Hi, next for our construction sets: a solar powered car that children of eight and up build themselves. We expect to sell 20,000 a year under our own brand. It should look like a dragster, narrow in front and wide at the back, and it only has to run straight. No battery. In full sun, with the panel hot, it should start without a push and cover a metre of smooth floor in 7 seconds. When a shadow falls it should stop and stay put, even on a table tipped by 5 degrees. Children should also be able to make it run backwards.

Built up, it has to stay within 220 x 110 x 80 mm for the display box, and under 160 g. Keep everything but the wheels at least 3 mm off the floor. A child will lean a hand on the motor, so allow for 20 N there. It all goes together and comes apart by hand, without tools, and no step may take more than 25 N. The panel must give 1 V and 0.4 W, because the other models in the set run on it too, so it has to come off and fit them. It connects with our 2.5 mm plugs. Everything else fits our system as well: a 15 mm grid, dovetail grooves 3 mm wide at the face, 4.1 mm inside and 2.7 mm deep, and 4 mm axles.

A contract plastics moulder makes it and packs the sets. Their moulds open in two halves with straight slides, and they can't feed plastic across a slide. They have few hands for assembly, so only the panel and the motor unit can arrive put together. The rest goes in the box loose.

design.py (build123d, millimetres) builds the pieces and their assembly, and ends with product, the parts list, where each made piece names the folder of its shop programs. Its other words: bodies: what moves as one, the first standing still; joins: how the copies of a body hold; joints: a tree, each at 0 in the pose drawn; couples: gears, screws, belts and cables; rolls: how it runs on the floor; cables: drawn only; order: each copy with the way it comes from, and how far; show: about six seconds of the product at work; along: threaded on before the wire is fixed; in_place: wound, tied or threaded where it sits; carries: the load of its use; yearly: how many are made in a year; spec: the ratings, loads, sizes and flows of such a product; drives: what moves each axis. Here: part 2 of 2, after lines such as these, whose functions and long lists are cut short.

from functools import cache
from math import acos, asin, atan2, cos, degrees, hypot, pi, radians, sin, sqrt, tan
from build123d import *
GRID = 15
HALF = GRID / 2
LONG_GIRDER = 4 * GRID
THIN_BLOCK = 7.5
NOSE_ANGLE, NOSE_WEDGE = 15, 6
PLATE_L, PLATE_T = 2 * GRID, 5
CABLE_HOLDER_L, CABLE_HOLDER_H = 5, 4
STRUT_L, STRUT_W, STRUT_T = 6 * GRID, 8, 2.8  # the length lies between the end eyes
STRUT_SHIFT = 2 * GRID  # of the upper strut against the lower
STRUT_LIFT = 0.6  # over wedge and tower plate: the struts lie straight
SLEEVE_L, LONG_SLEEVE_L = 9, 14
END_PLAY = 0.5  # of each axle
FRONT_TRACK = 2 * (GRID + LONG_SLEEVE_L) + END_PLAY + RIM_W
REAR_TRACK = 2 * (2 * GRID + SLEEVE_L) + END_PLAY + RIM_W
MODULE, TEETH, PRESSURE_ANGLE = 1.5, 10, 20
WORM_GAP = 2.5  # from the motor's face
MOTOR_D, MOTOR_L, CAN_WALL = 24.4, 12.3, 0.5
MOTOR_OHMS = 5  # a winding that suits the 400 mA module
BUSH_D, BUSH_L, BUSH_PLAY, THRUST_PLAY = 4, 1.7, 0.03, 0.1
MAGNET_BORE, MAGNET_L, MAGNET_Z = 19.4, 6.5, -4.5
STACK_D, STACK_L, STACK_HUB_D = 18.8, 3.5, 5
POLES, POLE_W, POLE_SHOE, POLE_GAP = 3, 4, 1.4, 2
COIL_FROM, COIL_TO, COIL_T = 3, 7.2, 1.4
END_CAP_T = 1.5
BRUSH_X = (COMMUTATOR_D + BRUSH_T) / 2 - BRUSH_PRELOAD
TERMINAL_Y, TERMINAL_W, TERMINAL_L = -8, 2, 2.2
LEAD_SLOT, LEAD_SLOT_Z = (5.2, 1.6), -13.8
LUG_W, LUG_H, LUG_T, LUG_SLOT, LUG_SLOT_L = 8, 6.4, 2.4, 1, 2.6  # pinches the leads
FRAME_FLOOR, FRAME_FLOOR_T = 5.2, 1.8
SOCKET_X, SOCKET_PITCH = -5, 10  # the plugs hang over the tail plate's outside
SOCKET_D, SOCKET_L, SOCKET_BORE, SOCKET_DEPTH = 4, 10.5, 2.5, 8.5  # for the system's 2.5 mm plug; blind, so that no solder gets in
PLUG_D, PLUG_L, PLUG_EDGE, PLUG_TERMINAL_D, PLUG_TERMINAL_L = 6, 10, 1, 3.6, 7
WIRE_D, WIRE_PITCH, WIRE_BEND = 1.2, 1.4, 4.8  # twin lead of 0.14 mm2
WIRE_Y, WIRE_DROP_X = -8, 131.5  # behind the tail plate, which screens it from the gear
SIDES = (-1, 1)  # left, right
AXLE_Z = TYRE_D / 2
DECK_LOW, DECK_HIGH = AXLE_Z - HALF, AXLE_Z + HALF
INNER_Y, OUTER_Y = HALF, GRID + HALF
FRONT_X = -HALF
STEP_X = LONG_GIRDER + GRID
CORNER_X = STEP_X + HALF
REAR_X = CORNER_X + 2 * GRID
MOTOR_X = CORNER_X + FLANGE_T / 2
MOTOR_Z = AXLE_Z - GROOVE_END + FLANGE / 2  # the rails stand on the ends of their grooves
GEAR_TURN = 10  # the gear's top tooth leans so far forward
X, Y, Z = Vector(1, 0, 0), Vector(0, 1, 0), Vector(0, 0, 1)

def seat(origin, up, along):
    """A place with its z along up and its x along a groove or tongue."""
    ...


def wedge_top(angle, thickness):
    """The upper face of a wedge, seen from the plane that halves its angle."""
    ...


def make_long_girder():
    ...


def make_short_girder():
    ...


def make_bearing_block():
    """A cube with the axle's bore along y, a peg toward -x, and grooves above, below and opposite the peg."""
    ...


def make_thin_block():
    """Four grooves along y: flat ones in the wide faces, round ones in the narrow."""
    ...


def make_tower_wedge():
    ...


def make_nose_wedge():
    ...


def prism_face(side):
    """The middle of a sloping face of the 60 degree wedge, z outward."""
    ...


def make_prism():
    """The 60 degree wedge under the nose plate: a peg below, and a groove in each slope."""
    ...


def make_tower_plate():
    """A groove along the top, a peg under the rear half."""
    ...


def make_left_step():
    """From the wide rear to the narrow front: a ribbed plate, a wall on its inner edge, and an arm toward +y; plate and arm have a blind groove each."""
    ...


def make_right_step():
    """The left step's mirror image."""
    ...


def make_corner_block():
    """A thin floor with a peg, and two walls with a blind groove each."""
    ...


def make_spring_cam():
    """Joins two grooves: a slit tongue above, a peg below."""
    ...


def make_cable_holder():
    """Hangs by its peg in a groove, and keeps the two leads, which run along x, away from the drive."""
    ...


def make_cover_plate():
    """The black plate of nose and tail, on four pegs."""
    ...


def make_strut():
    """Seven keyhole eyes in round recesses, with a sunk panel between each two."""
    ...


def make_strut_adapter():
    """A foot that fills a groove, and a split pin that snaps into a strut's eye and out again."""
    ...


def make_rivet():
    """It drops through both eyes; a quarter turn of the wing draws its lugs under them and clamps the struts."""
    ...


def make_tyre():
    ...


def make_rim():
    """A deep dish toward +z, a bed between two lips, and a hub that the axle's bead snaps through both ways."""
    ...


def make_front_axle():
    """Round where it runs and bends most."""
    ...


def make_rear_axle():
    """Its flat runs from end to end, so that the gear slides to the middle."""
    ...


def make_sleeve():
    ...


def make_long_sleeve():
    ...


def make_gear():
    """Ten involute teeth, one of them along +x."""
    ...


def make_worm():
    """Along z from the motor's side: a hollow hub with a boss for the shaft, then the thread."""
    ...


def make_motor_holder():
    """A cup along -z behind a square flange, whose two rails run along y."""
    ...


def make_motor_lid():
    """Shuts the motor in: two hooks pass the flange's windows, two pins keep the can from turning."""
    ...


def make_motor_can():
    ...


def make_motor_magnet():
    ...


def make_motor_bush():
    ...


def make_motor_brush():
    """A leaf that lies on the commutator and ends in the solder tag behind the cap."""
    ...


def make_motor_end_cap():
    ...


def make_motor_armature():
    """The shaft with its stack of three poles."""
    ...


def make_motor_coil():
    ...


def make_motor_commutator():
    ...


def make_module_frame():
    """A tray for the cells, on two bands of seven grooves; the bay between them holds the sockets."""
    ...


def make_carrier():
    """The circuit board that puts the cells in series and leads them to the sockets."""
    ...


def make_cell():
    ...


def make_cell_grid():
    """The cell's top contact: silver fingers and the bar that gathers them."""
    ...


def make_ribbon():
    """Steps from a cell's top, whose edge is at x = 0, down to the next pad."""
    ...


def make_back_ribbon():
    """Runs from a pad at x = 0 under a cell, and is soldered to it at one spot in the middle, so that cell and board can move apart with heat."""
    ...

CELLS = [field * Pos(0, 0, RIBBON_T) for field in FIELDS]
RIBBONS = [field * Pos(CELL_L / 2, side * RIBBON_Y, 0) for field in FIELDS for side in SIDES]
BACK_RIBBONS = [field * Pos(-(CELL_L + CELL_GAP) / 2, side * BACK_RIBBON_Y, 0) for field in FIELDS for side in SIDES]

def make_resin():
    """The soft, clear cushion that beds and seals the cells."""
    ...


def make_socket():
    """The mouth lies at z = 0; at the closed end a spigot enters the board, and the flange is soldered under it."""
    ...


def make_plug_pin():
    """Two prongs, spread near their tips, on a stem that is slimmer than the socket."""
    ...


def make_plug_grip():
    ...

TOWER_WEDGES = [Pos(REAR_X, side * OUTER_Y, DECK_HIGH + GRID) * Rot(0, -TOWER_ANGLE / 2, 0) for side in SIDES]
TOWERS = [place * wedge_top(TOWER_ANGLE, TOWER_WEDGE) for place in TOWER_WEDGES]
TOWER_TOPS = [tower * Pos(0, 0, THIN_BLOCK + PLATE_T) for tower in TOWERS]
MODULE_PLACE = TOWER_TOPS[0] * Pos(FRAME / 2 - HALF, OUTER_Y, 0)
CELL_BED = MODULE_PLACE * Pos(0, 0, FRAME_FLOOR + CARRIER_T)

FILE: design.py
SOCKETS = [MODULE_PLACE * Pos(SOCKET_X, side * SOCKET_PITCH / 2, FRAME_FLOOR - SOCKET_L) * Rot(180, 0, 0) for side in SIDES]

# The nose wedges slide in their grooves until the struts span from pin to pin.
STRUT_SPAN = STRUT_L + STRUT_SHIFT - GRID
STRUT_YAW = degrees(asin((OUTER_Y - INNER_Y) / STRUT_SPAN))
STRUT_RUN = STRUT_SPAN * cos(radians(STRUT_YAW))
EYE_HEIGHT = Pos(0, 0, STRUT_LIFT + STRUT_T / 2)
REAR_EYE = (TOWER_TOPS[0] * Pos(-GRID, 0, 0) * EYE_HEIGHT).position
NOSE_TILT = Pos(0, 0, DECK_HIGH) * Rot(0, -NOSE_ANGLE / 2, 0)
FRONT_EYE = (NOSE_TILT * wedge_top(NOSE_ANGLE, NOSE_WEDGE) * EYE_HEIGHT).position
STRUT_RISE = REAR_EYE.Z - FRONT_EYE.Z
STRUT_REACH = sqrt(hypot(STRUT_RUN, STRUT_T) ** 2 - STRUT_RISE**2)
STRUT_SLOPE = degrees(atan2(STRUT_RISE, STRUT_REACH) - atan2(STRUT_T, STRUT_RUN))
NOSE_WEDGES = [Pos(REAR_EYE.X - STRUT_REACH - FRONT_EYE.X, side * INNER_Y, 0) * NOSE_TILT for side in SIDES]
STRUTS = [Pos(REAR_EYE.X - STRUT_REACH, side * INNER_Y, FRONT_EYE.Z) * Rot(0, -STRUT_SLOPE, 0) * Rot(0, 0, side * STRUT_YAW) for side in SIDES]
RIVETS = [strut * Pos(x, 0, STRUT_T + STRUT_T / 2) * Rot(0, 0, 90) for strut in STRUTS for x in (STRUT_SHIFT - GRID, STRUT_L - GRID)]

NOSE_X = -GRID - THIN_BLOCK
TAIL_X = REAR_X + HALF + THIN_BLOCK
CABLE_HOLDER = Vector(REAR_X, -OUTER_Y, DECK_LOW)  # under the left rear bearing block
MOTOR = seat((MOTOR_X, 0, MOTOR_Z), X, Y)
FRONT_AXLE = seat((FRONT_X, 0, AXLE_Z), Y, Z)
REAR_AXLE = seat((REAR_X, 0, AXLE_Z), Y, Z) * Rot(0, 0, -GEAR_TURN)
WHEELS = [place * Pos(0, 0, side * track / 2) * Rot(0, 90 - side * 90, 0) for place, track in ((FRONT_AXLE, FRONT_TRACK), (REAR_AXLE, REAR_TRACK)) for side in SIDES]

if __name__ == "__main__":
    long_girder, short_girder, bearing_block, thin_block = make_long_girder(), make_short_girder(), make_bearing_block(), make_thin_block()
    tower_wedge, nose_wedge, prism, tower_plate = make_tower_wedge(), make_nose_wedge(), make_prism(), make_tower_plate()
    corner_block, spring_cam = make_corner_block(), make_spring_cam()
    cover_plate, strut, strut_adapter, rivet = make_cover_plate(), make_strut(), make_strut_adapter(), make_rivet()
    tyre, rim, sleeve, long_sleeve = make_tyre(), make_rim(), make_sleeve(), make_long_sleeve()
    socket, plug_pin, plug_grip = make_socket(), make_plug_pin(), make_plug_grip()
    bush, brush, coil = make_motor_bush(), make_motor_brush(), make_motor_coil()
    assembly = Compound(children=[
        *[seat((LONG_GIRDER, side * INNER_Y, AXLE_Z), up, -X) * long_girder for side, up in zip(SIDES, (Y, Z))],  # Long girder
        *[seat((CORNER_X + HALF, side * OUTER_Y, AXLE_Z), up, X) * short_girder for side, up in zip(SIDES, (Y, -Z))],  # Short girder
        *[seat((REAR_X, side * OUTER_Y, DECK_HIGH + GRID), up, -Z) * short_girder for side, up in zip(SIDES, (Y, -X))],  # Short girder
        *[seat((FRONT_X, side * INNER_Y, AXLE_Z), Z, -X) * bearing_block for side in SIDES],  # Bearing block
        *[Pos(REAR_X, side * OUTER_Y, AXLE_Z) * bearing_block for side in SIDES],  # Bearing block
        *[seat((NOSE_X + THIN_BLOCK / 2, side * INNER_Y, AXLE_Z), -X, Z) * thin_block for side in SIDES],  # Thin block
        *[seat((TAIL_X - THIN_BLOCK / 2, side * OUTER_Y, AXLE_Z), -X, Z) * thin_block for side in SIDES],  # Thin block
        *[tower * Pos(0, 0, THIN_BLOCK / 2) * thin_block for tower in TOWERS],  # Thin block
        *[place * tower_wedge for place in TOWER_WEDGES],  # Tower wedge
        *[place * nose_wedge for place in NOSE_WEDGES],  # Nose wedge
        *[seat((NOSE_X, side * INNER_Y, AXLE_Z), -X, Z) * prism for side in SIDES],  # Prism
        *[tower * Pos(-HALF, 0, THIN_BLOCK) * tower_plate for tower in TOWERS],  # Tower plate
        Pos(STEP_X, -OUTER_Y, DECK_LOW - PLATE_T) * make_left_step(),  # Left step-1
        Pos(STEP_X, OUTER_Y, DECK_LOW - PLATE_T) * make_right_step(),  # Right step-1
        *[Pos(CORNER_X, side * OUTER_Y, DECK_LOW) * Rot(0, 0, -45 - side * 45) * corner_block for side in SIDES],  # Corner block
        *[seat((FRONT_X - HALF, side * INNER_Y, AXLE_Z), X, Y) * spring_cam for side in SIDES],  # Spring cam
        *[seat((REAR_X, side * OUTER_Y, DECK_HIGH), -Z, X) * spring_cam for side in SIDES],  # Spring cam
        *[seat((REAR_X + HALF, side * OUTER_Y, AXLE_Z), -X, Y) * spring_cam for side in SIDES],  # Spring cam
        *[top * Rot(0, 0, 90) * spring_cam for top in TOWER_TOPS],  # Spring cam
        seat((NOSE_X, 0, AXLE_Z), -X, Z) * prism_face(1) * cover_plate,  # Cover plate-1
        seat((TAIL_X, 0, AXLE_Z), X, Z) * cover_plate,  # Cover plate-2
        *[place * wedge_top(NOSE_ANGLE, NOSE_WEDGE) * Rot(0, 0, 90) * strut_adapter for place in NOSE_WEDGES],  # Strut adapter
        *[top * Pos(-GRID, 0, 0) * strut_adapter for top in TOWER_TOPS],  # Strut adapter
        *[place * Pos(STRUT_L / 2 - GRID, 0, 0) * strut for place in STRUTS],  # Strut
        *[place * Pos(STRUT_L / 2 - GRID + STRUT_SHIFT, 0, STRUT_T) * strut for place in STRUTS],  # Strut
        *[place * rivet for place in RIVETS],  # Rivet
        FRONT_AXLE * make_front_axle(),  # Front axle-1
        REAR_AXLE * make_rear_axle(),  # Rear axle-1
        *[FRONT_AXLE * Pos(0, 0, side * (GRID + (END_PLAY + LONG_SLEEVE_L) / 2)) * long_sleeve for side in SIDES],  # Long sleeve
        *[REAR_AXLE * Pos(0, 0, side * (GRID - (END_PLAY + SLEEVE_L) / 2)) * sleeve for side in SIDES],  # Sleeve
        *[REAR_AXLE * Pos(0, 0, side * (2 * GRID + (END_PLAY + SLEEVE_L) / 2)) * sleeve for side in SIDES],  # Sleeve
        *[place * rim for place in WHEELS],  # Rim
        *[place * tyre for place in WHEELS],  # Tyre
        REAR_AXLE * make_gear(),  # Gear-1
        MOTOR * Pos(0, 0, WORM_GAP) * make_worm(),  # Worm-1
        MOTOR * make_motor_holder(),  # Motor holder-1
        MOTOR * make_motor_lid(),  # Motor lid-1
        MOTOR * make_motor_can(),  # Motor can-1
        MOTOR * Pos(0, 0, MAGNET_Z) * make_motor_magnet(),  # Motor magnet-1
        MOTOR * make_motor_end_cap(),  # Motor end cap-1
        *[MOTOR * Pos(0, 0, z) * bush for z in (-CAN_WALL, END_CAP_T - MOTOR_L - BUSH_L)],  # Motor bush
        *[MOTOR * Pos(side * BRUSH_X, 0, 0) * brush for side in SIDES],  # Motor brush
        MOTOR * make_motor_armature(),  # Motor armature-1
        *[MOTOR * Pos(0, 0, MAGNET_Z) * Rot(0, 0, k * 360 / POLES) * coil for k in range(POLES)],  # Motor coil
        MOTOR * Pos(0, 0, MAGNET_Z - STACK_L / 2 - COIL_T) * make_motor_commutator(),  # Motor commutator-1
        MODULE_PLACE * make_module_frame(),  # Module frame-1
        MODULE_PLACE * Pos(0, 0, FRAME_FLOOR) * make_carrier(),  # Carrier board-1
        *[CELL_BED * place * make_cell() for place in CELLS],  # Solar cell
        *[CELL_BED * place * make_cell_grid() for place in CELLS],  # Cell grid
        *[CELL_BED * place * make_ribbon() for place in RIBBONS],  # Ribbon
        *[CELL_BED * place * make_back_ribbon() for place in BACK_RIBBONS],  # Back ribbon
        CELL_BED * make_resin(),  # Resin-1
        *[place * socket for place in SOCKETS],  # Socket
        *[place * plug_pin for place in SOCKETS],  # Plug pin
        SOCKETS[0] * plug_grip,  # Red plug-1
        SOCKETS[1] * plug_grip,  # Green plug-1
        Pos(CABLE_HOLDER) * make_cable_holder(),  # Cable holder-1
    ])

RED, BLACK, GREEN = "#d22b2f plastic", "#222326 plastic", "#80c02e plastic"
ACETAL = "acetal (POM)"
MOTOR_NAME = f"small brushed DC solar motor 300, 2 V, 3000 rpm, 25 mA free, {MOTOR_OHMS} ohm, 280 turns a pole, bonded ferrite 0.26 T, knurled shaft 2 x 14"
CELL_NAME = "silicon solar cell 24 x 49, 0.5 V 400 mA"
RIBBON_NAME = "tinned copper tabbing ribbon 1.5 x 0.1"
PLUG_NAME = "miniature plug 2.5 mm, 2 A"
MOULDED = {
    "Long girder": ("PA6", BLACK), "Short girder": ("PA6", BLACK), "Bearing block": ("PA6", RED), "Thin block": ("PA6", RED),
    "Tower wedge": ("PA6", RED), "Nose wedge": ("PA6", RED), "Prism": ("PA6", RED), "Tower plate": ("PA6", RED),
    "Left step": ("PA6", RED), "Right step": ("PA6", RED), "Corner block": ("PA6", RED), "Spring cam": (ACETAL, RED),
    "Cover plate": ("ABS", BLACK), "Strut": ("PA6", GREEN), "Strut adapter": (ACETAL, RED), "Rivet": (ACETAL, RED),
    "Front axle": (ACETAL, BLACK), "Rear axle": (ACETAL, BLACK), "Rim": ("ABS", "#a9adb2 plastic"),
    "Tyre": ("TPE", "black rubber"), "Gear": ("PA6", BLACK), "Worm": (ACETAL, RED), "Motor holder": ("ABS", RED),
    "Motor lid": (ACETAL, RED), "Module frame": ("ASA", GREEN), "Sleeve": (ACETAL, RED), "Long sleeve": (ACETAL, RED),
    "Cable holder": (ACETAL, RED),
}
STATOR = ["Motor can-1", "Motor magnet-1", "Motor end cap-1", "Motor bush-1", "Motor bush-2", "Motor brush-1", "Motor brush-2"]
ROTOR = ["Motor armature-1", "Motor coil-1", "Motor coil-2", "Motor coil-3", "Motor commutator-1"]
STEPS = ["Left step-1", "Right step-1"]


def put(copies, way=None, travel=20, **more):
    """A step of the assembly: the copies come from that way."""
    step = {"put": copies if isinstance(copies, list) else [copies]}
    return step if way is None else {**step, "from": list(way), "travel": travel, **more}


def side_joins(k):
    """The pegs and tongues of the left (1) or right (2) half, each in its groove."""
    chains = [
        ["Cover plate-1", f"Prism-{k}", f"Thin block-{k}", f"Spring cam-{k}", f"Bearing block-{k}", f"Long girder-{k}", STEPS[k - 1],
         f"Corner block-{k}", f"Short girder-{k}", f"Bearing block-{k + 2}", f"Spring cam-{k + 4}", f"Thin block-{k + 2}", "Cover plate-2"],
        [f"Bearing block-{k + 2}", f"Spring cam-{k + 2}", f"Short girder-{k + 2}", f"Tower wedge-{k}", f"Thin block-{k + 4}", f"Tower plate-{k}",
         f"Spring cam-{k + 6}", "Module frame-1"],
        [f"Bearing block-{k}", f"Nose wedge-{k}", f"Strut adapter-{k}"],
        [f"Tower plate-{k}", f"Strut adapter-{k + 2}"],
        [f"Corner block-{k}", "Motor holder-1"],
    ]
    return [[a, b, "press"] for chain in chains for a, b in zip(chain, chain[1:])]


def side_steps(k):
    """Builds the left (1) or right (2) half from its step on."""
    out, along_tower = Y * SIDES[k - 1], Plane(TOWERS[0]).x_dir
    long_slot, short_slot, upright_slot = ((Z, -Z, -X), (-Y, -Y, -Y))[k - 1]  # the ways that the girders' grooves open
    cable_holder = [put("Cable holder-1", X)] if k == 1 else []
    return [
        put(STEPS[k - 1]), put(f"Corner block-{k}", -out),
        put(f"Long girder-{k}", -out), put(f"Bearing block-{k}", long_slot), put(f"Nose wedge-{k}", -X), put(f"Strut adapter-{k}", out),
        put(f"Spring cam-{k}", out), put(f"Thin block-{k}", out), put(f"Prism-{k}", out), put(f"Short girder-{k}", Z),
        put(f"Bearing block-{k + 2}", short_slot), *cable_holder, put(f"Spring cam-{k + 2}", X), put(f"Short girder-{k + 2}", -upright_slot),
        put(f"Spring cam-{k + 4}", out), put(f"Thin block-{k + 2}", out), put(f"Tower wedge-{k}", out), put(f"Thin block-{k + 4}", out),
        put(f"Tower plate-{k}", out), put(f"Spring cam-{k + 6}", along_tower), put(f"Strut adapter-{k + 2}", -along_tower),
    ]


def strut_steps(k):
    """Locks the left (1) or right (2) pair of struts with two rivets."""
    up = Plane(STRUTS[0]).z_dir
    rivets = [put(f"Rivet-{n}", up, turn={"at": list(RIVETS[n - 1].position), "axis": list(up), "angle": 90}) for n in (2 * k - 1, 2 * k)]
    return [put(f"Strut-{k}"), put(f"Strut-{k + 2}", up), *rivets]


def cell_steps(k):
    """Tabs the front (1) or rear (2) cell with two ribbons on its back and two on its grid."""
    pair = (2 * k - 1, 2 * k)
    return [put([f"Solar cell-{k}", f"Cell grid-{k}"]), put([f"Back ribbon-{n}" for n in pair], -SKY), put([f"Ribbon-{n}" for n in pair], SKY)]


def lead(k, colour):
    """From a plug down behind the tail plate, under it to the cable holder, forward to the motor holder's lug, and up through the cup's slot to a tag."""
    side, down = SIDES[k - 1], Plane(SOCKETS[0]).z_dir
    y, low = WIRE_Y + side * WIRE_PITCH / 2, DECK_LOW + WIRE_D / 2
    held = CABLE_HOLDER + Vector(0, side * BRUSH_X, LUG_SLOT_L - CABLE_HOLDER_H - WIRE_PITCH / 2)
    tag = Vector(MOTOR_X + LEAD_SLOT_Z, side * BRUSH_X, MOTOR_Z + TERMINAL_Y - TERMINAL_W / 2)
    aslant = -(X + Y).normalized()
    way = [*(((SOCKETS[k - 1] * Pos(0, 0, along)).position, down) for along in (PLUG_TERMINAL_L, PLUG_L)),
           ((WIRE_DROP_X, y, DECK_HIGH), -Z), ((WIRE_DROP_X, y, held.Z + WIRE_BEND), -Z), (Vector(WIRE_DROP_X, y, held.Z) + aslant * WIRE_BEND, aslant),
           *((held + X * end * CABLE_HOLDER_L / 2, -X) for end in (1, -1)), ((CORNER_X + LUG_T / 2, tag.Y, low), -X),
           ((tag.X + WIRE_BEND, tag.Y, low), -X), ((tag.X, tag.Y, low + WIRE_BEND), Z), (tag, Z)]
    return {"d": WIRE_D, "finish": colour, "through": [["frame", list(point), list(heading)] for point, heading in way]}


SKY = Plane(MODULE_PLACE).z_dir
product = {
    "name": "Solar dragster from a construction kit",
    "yearly": 20000,
    "pieces": {
        **{name: {"folder": name.lower().replace(" ", "_"), "material": material, "finish": finish} for name, (material, finish) in MOULDED.items()},
        "Carrier board": {"folder": "carrier_board", "material": "FR4", "finish": "#a6d05a plastic"},
        "Socket": {"folder": "socket", "material": "brass C360", "finish": "nickel"},
        "Motor can": {"bought": MOTOR_NAME, "material": "steel", "finish": "zinc steel", "grams": 5.6},
        "Motor magnet": {"bought": MOTOR_NAME, "material": "ferrite", "finish": "dark grey", "grams": 3.2},
        "Motor end cap": {"bought": MOTOR_NAME, "material": "PA6-GF30", "finish": "#e8e2c0 plastic", "grams": 1},
        "Motor bush": {"bought": MOTOR_NAME, "material": "sintered bronze", "finish": "bronze", "grams": 0.1},
        "Motor brush": {"bought": MOTOR_NAME, "material": "phosphor bronze", "finish": "bronze", "grams": 0.05},
        "Motor armature": {"bought": MOTOR_NAME, "material": "steel", "finish": "steel", "grams": 5},
        "Motor coil": {"bought": MOTOR_NAME, "material": "copper", "finish": "copper", "grams": 0.7},
        "Motor commutator": {"bought": MOTOR_NAME, "material": "copper", "finish": "copper", "grams": 0.1},
        "Solar cell": {"bought": CELL_NAME, "material": "silicon", "finish": "#34383f paint", "grams": 1.4},
        "Cell grid": {"bought": CELL_NAME, "material": "silver", "finish": "#e6e8ea paint", "grams": 0.1},
        "Ribbon": {"bought": RIBBON_NAME, "material": "tinned copper", "finish": "tinned", "grams": 0.004},
        "Back ribbon": {"bought": RIBBON_NAME, "material": "tinned copper", "finish": "tinned", "grams": 0.03},
        "Resin": {"bought": "clear flexible epoxy potting resin", "material": "epoxy", "finish": "clear", "grams": 3},
        "Plug pin": {"bought": PLUG_NAME, "material": "brass", "finish": "nickel", "grams": 0.8},
        "Red plug": {"bought": PLUG_NAME, "material": "PA6", "finish": RED, "grams": 0.25},
        "Green plug": {"bought": PLUG_NAME, "material": "PA6", "finish": "#2c9a44 plastic", "grams": 0.25},
    },
    "bodies": {  # the sleeves may turn on their axles
        "frame": [],
        "front axle": ["Front axle-1", "Long sleeve-1", "Long sleeve-2", "Rim-1", "Rim-2", "Tyre-1", "Tyre-2"],
        "rear axle": ["Rear axle-1", "Sleeve-1", "Sleeve-2", "Sleeve-3", "Sleeve-4", "Gear-1", "Rim-3", "Rim-4", "Tyre-3", "Tyre-4"],
        "rotor": [*ROTOR, "Worm-1"],
    },
    "joins": [
        *side_joins(1), *side_joins(2),  # dovetails that slide in by hand and stay by friction
        ["Cable holder-1", "Bearing block-3", "press"],
        *([f"Strut-{n}", f"Strut adapter-{n}", "snap"] for n in (1, 2, 3, 4)),  # the rivets are bayonets, which clamp the struts between head and lugs
        *([f"Tyre-{n}", f"Rim-{n}", "press"] for n in (1, 2, 3, 4)),  # stretched on between two lips
        *([f"Rim-{n}", "Front axle-1" if n < 3 else "Rear axle-1", "snap"] for n in (1, 2, 3, 4)),
        ["Worm-1", "Motor armature-1", "press"],  # the gear needs no join: the flat keys it, between the two sleeves
        ["Motor can-1", "Motor holder-1", "press"], ["Motor lid-1", "Motor holder-1", "snap"],  # the ribs only centre the can: lid and pins hold it
        ["Carrier board-1", "Module frame-1", "glue"], ["Resin-1", "Carrier board-1", "glue"],  # the resin is poured and bonds itself
        *([f"Socket-{n}", "Carrier board-1", "solder"] for n in (1, 2)),
        *([f"Back ribbon-{n}", other, "solder"] for n in (1, 2, 3, 4) for other in ("Carrier board-1", f"Solar cell-{(n + 1) // 2}")),
        *([f"Ribbon-{n}", other, "solder"] for n in (1, 2, 3, 4) for other in ("Carrier board-1", f"Cell grid-{(n + 1) // 2}")),
        *([f"Socket-{n}", "Module frame-1", "glue"] for n in (1, 2)),
        *([f"Socket-{n}", f"Plug pin-{n}", "press"] for n in (1, 2)),  # a slit pin that springs, and pulls out by hand
    ],
    "joints": [
        {"name": "rear axle", "type": "hinge", "on": "frame", "moves": "rear axle", "at": [REAR_X, 0, AXLE_Z], "axis": [0, -1, 0]},
        {"name": "front axle", "type": "hinge", "on": "frame", "moves": "front axle", "at": [FRONT_X, 0, AXLE_Z], "axis": [0, -1, 0]},
        {"name": "rotor", "type": "hinge", "on": "frame", "moves": "rotor", "at": [MOTOR_X, 0, MOTOR_Z], "axis": [1, 0, 0]},
    ],
    "couples": [{"follows": "rotor", "drive": "rear axle", "ratio": TEETH, "between": ["Worm-1", "Gear-1"]}],
    # Hot cells in full sun give 1 V. The motor (6 mN m/A, 5 ohm, 25 mA free) then stalls at 1.04 mN m, and gives 0.33 mN m at 950 rpm.
    # Mesh and bushes pass 31% of its work: 3.2 and 1.0 mN m at the axle. Bearings and tyres ask 0.9 mN m, so the car runs a metre in 6 s.
    # From rest they pass 22%, which is 2.3 mN m against the 1.2 mN m that starts the car.
    "drives": [{"joint": "rear axle", "by": ["Motor can-1", "Motor armature-1"], "rated": 0.001, "peak": 0.003, "speed": 570}],
    "rolls": {"along": [-1, 0, 0], "driven_by": "rear axle",
              "wheels": [["front axle", "Tyre-1"], ["front axle", "Tyre-2"], ["rear axle", "Tyre-3"], ["rear axle", "Tyre-4"]]},
    # One rail: two cells in series, rated 1 V and 400 mA, feed the motor, which runs on 75 mA and stalls at 200 mA.
    # Plus: front cell's back, ribbons, board, left socket, red lead, left brush. Minus: rear cell's grid, ribbons, board, right socket, green lead, right brush.
    # There is no driver, brake, sensor or switch: shade or a pulled plug stops the car, and swapped plugs reverse it.
    "cables": [lead(1, RED), lead(2, "#2c9a44 plastic")],
    "order": [
        *({"group": f"cell {k}", "steps": cell_steps(k)} for k in (1, 2)),
        {"group": "cell string", "steps": [  # soldered before it meets the plastic frame
            put("Carrier board-1"), put(["Socket-1", "Socket-2"], -SKY), put("@cell 1", SKY), put("@cell 2", SKY)]},
        {"group": "module", "steps": [put("Module frame-1"), put("@cell string", SKY), {"put": ["Resin-1"], "in_place": "poured"}]},
        {"group": "drive", "steps": [put(STATOR + ROTOR), put("Motor lid-1", X), put("Worm-1", X)]},  # pressed with the rear boss on an anvil
        {"group": "motor", "steps": [put("Motor holder-1"), put("@drive", X, 30)]},  # the leads are threaded and soldered first
        *({"group": f"wheel {n}", "steps": [put(f"Rim-{n}"), put(f"Tyre-{n}", Y * SIDES[(n + 1) % 2])]} for n in (1, 2, 3, 4)),
        *({"group": f"struts {k}", "steps": strut_steps(k)} for k in (1, 2)),
        {"group": "geared axle", "steps": [put("Rear axle-1"), put("Gear-1", -Y, 60), put("Sleeve-1", -Y, 50), put("Sleeve-2", Y, 50)]},
        {"group": "right half", "steps": side_steps(2)},
        *side_steps(1),
        put("@geared axle", Y, 40), put("@right half", Y, 70),  # the left half holds the axle while the right one slides on
        put("Cover plate-1", -Y, 60), put("Cover plate-2", -Y, 70),
        put("Front axle-1", -Y, 70), put("Long sleeve-1", -Y, 30), put("Long sleeve-2", Y, 30), put("Sleeve-3", -Y, 30), put("Sleeve-4", Y, 30),
        *(put(f"@wheel {n}", Y * SIDES[(n + 1) % 2]) for n in (1, 2, 3, 4)),
        put("@motor", Z, 60),
        put("@module", -Y, 70),
        *(put(f"@struts {k}", Plane(STRUTS[0]).z_dir) for k in (1, 2)),
        put(["Plug pin-1", "Red plug-1"], -SKY, 10), put(["Plug pin-2", "Green plug-1"], -SKY, 10),
    ],
    "show": [{"move": {"rear axle": 540}, "seconds": 2.5}, {"move": {"rear axle": 540}, "seconds": 0.5},
             {"move": {"rear axle": 1260}, "seconds": 3}],
    "carries": [{"on": ["Motor holder-1"], "newtons": 20}],  # a child's hand that leans on it; the car has no payload
    "spec": {"size": [200, 99, 70.5], "grams": 140, "volts": 1, "watts": 0.4},
}
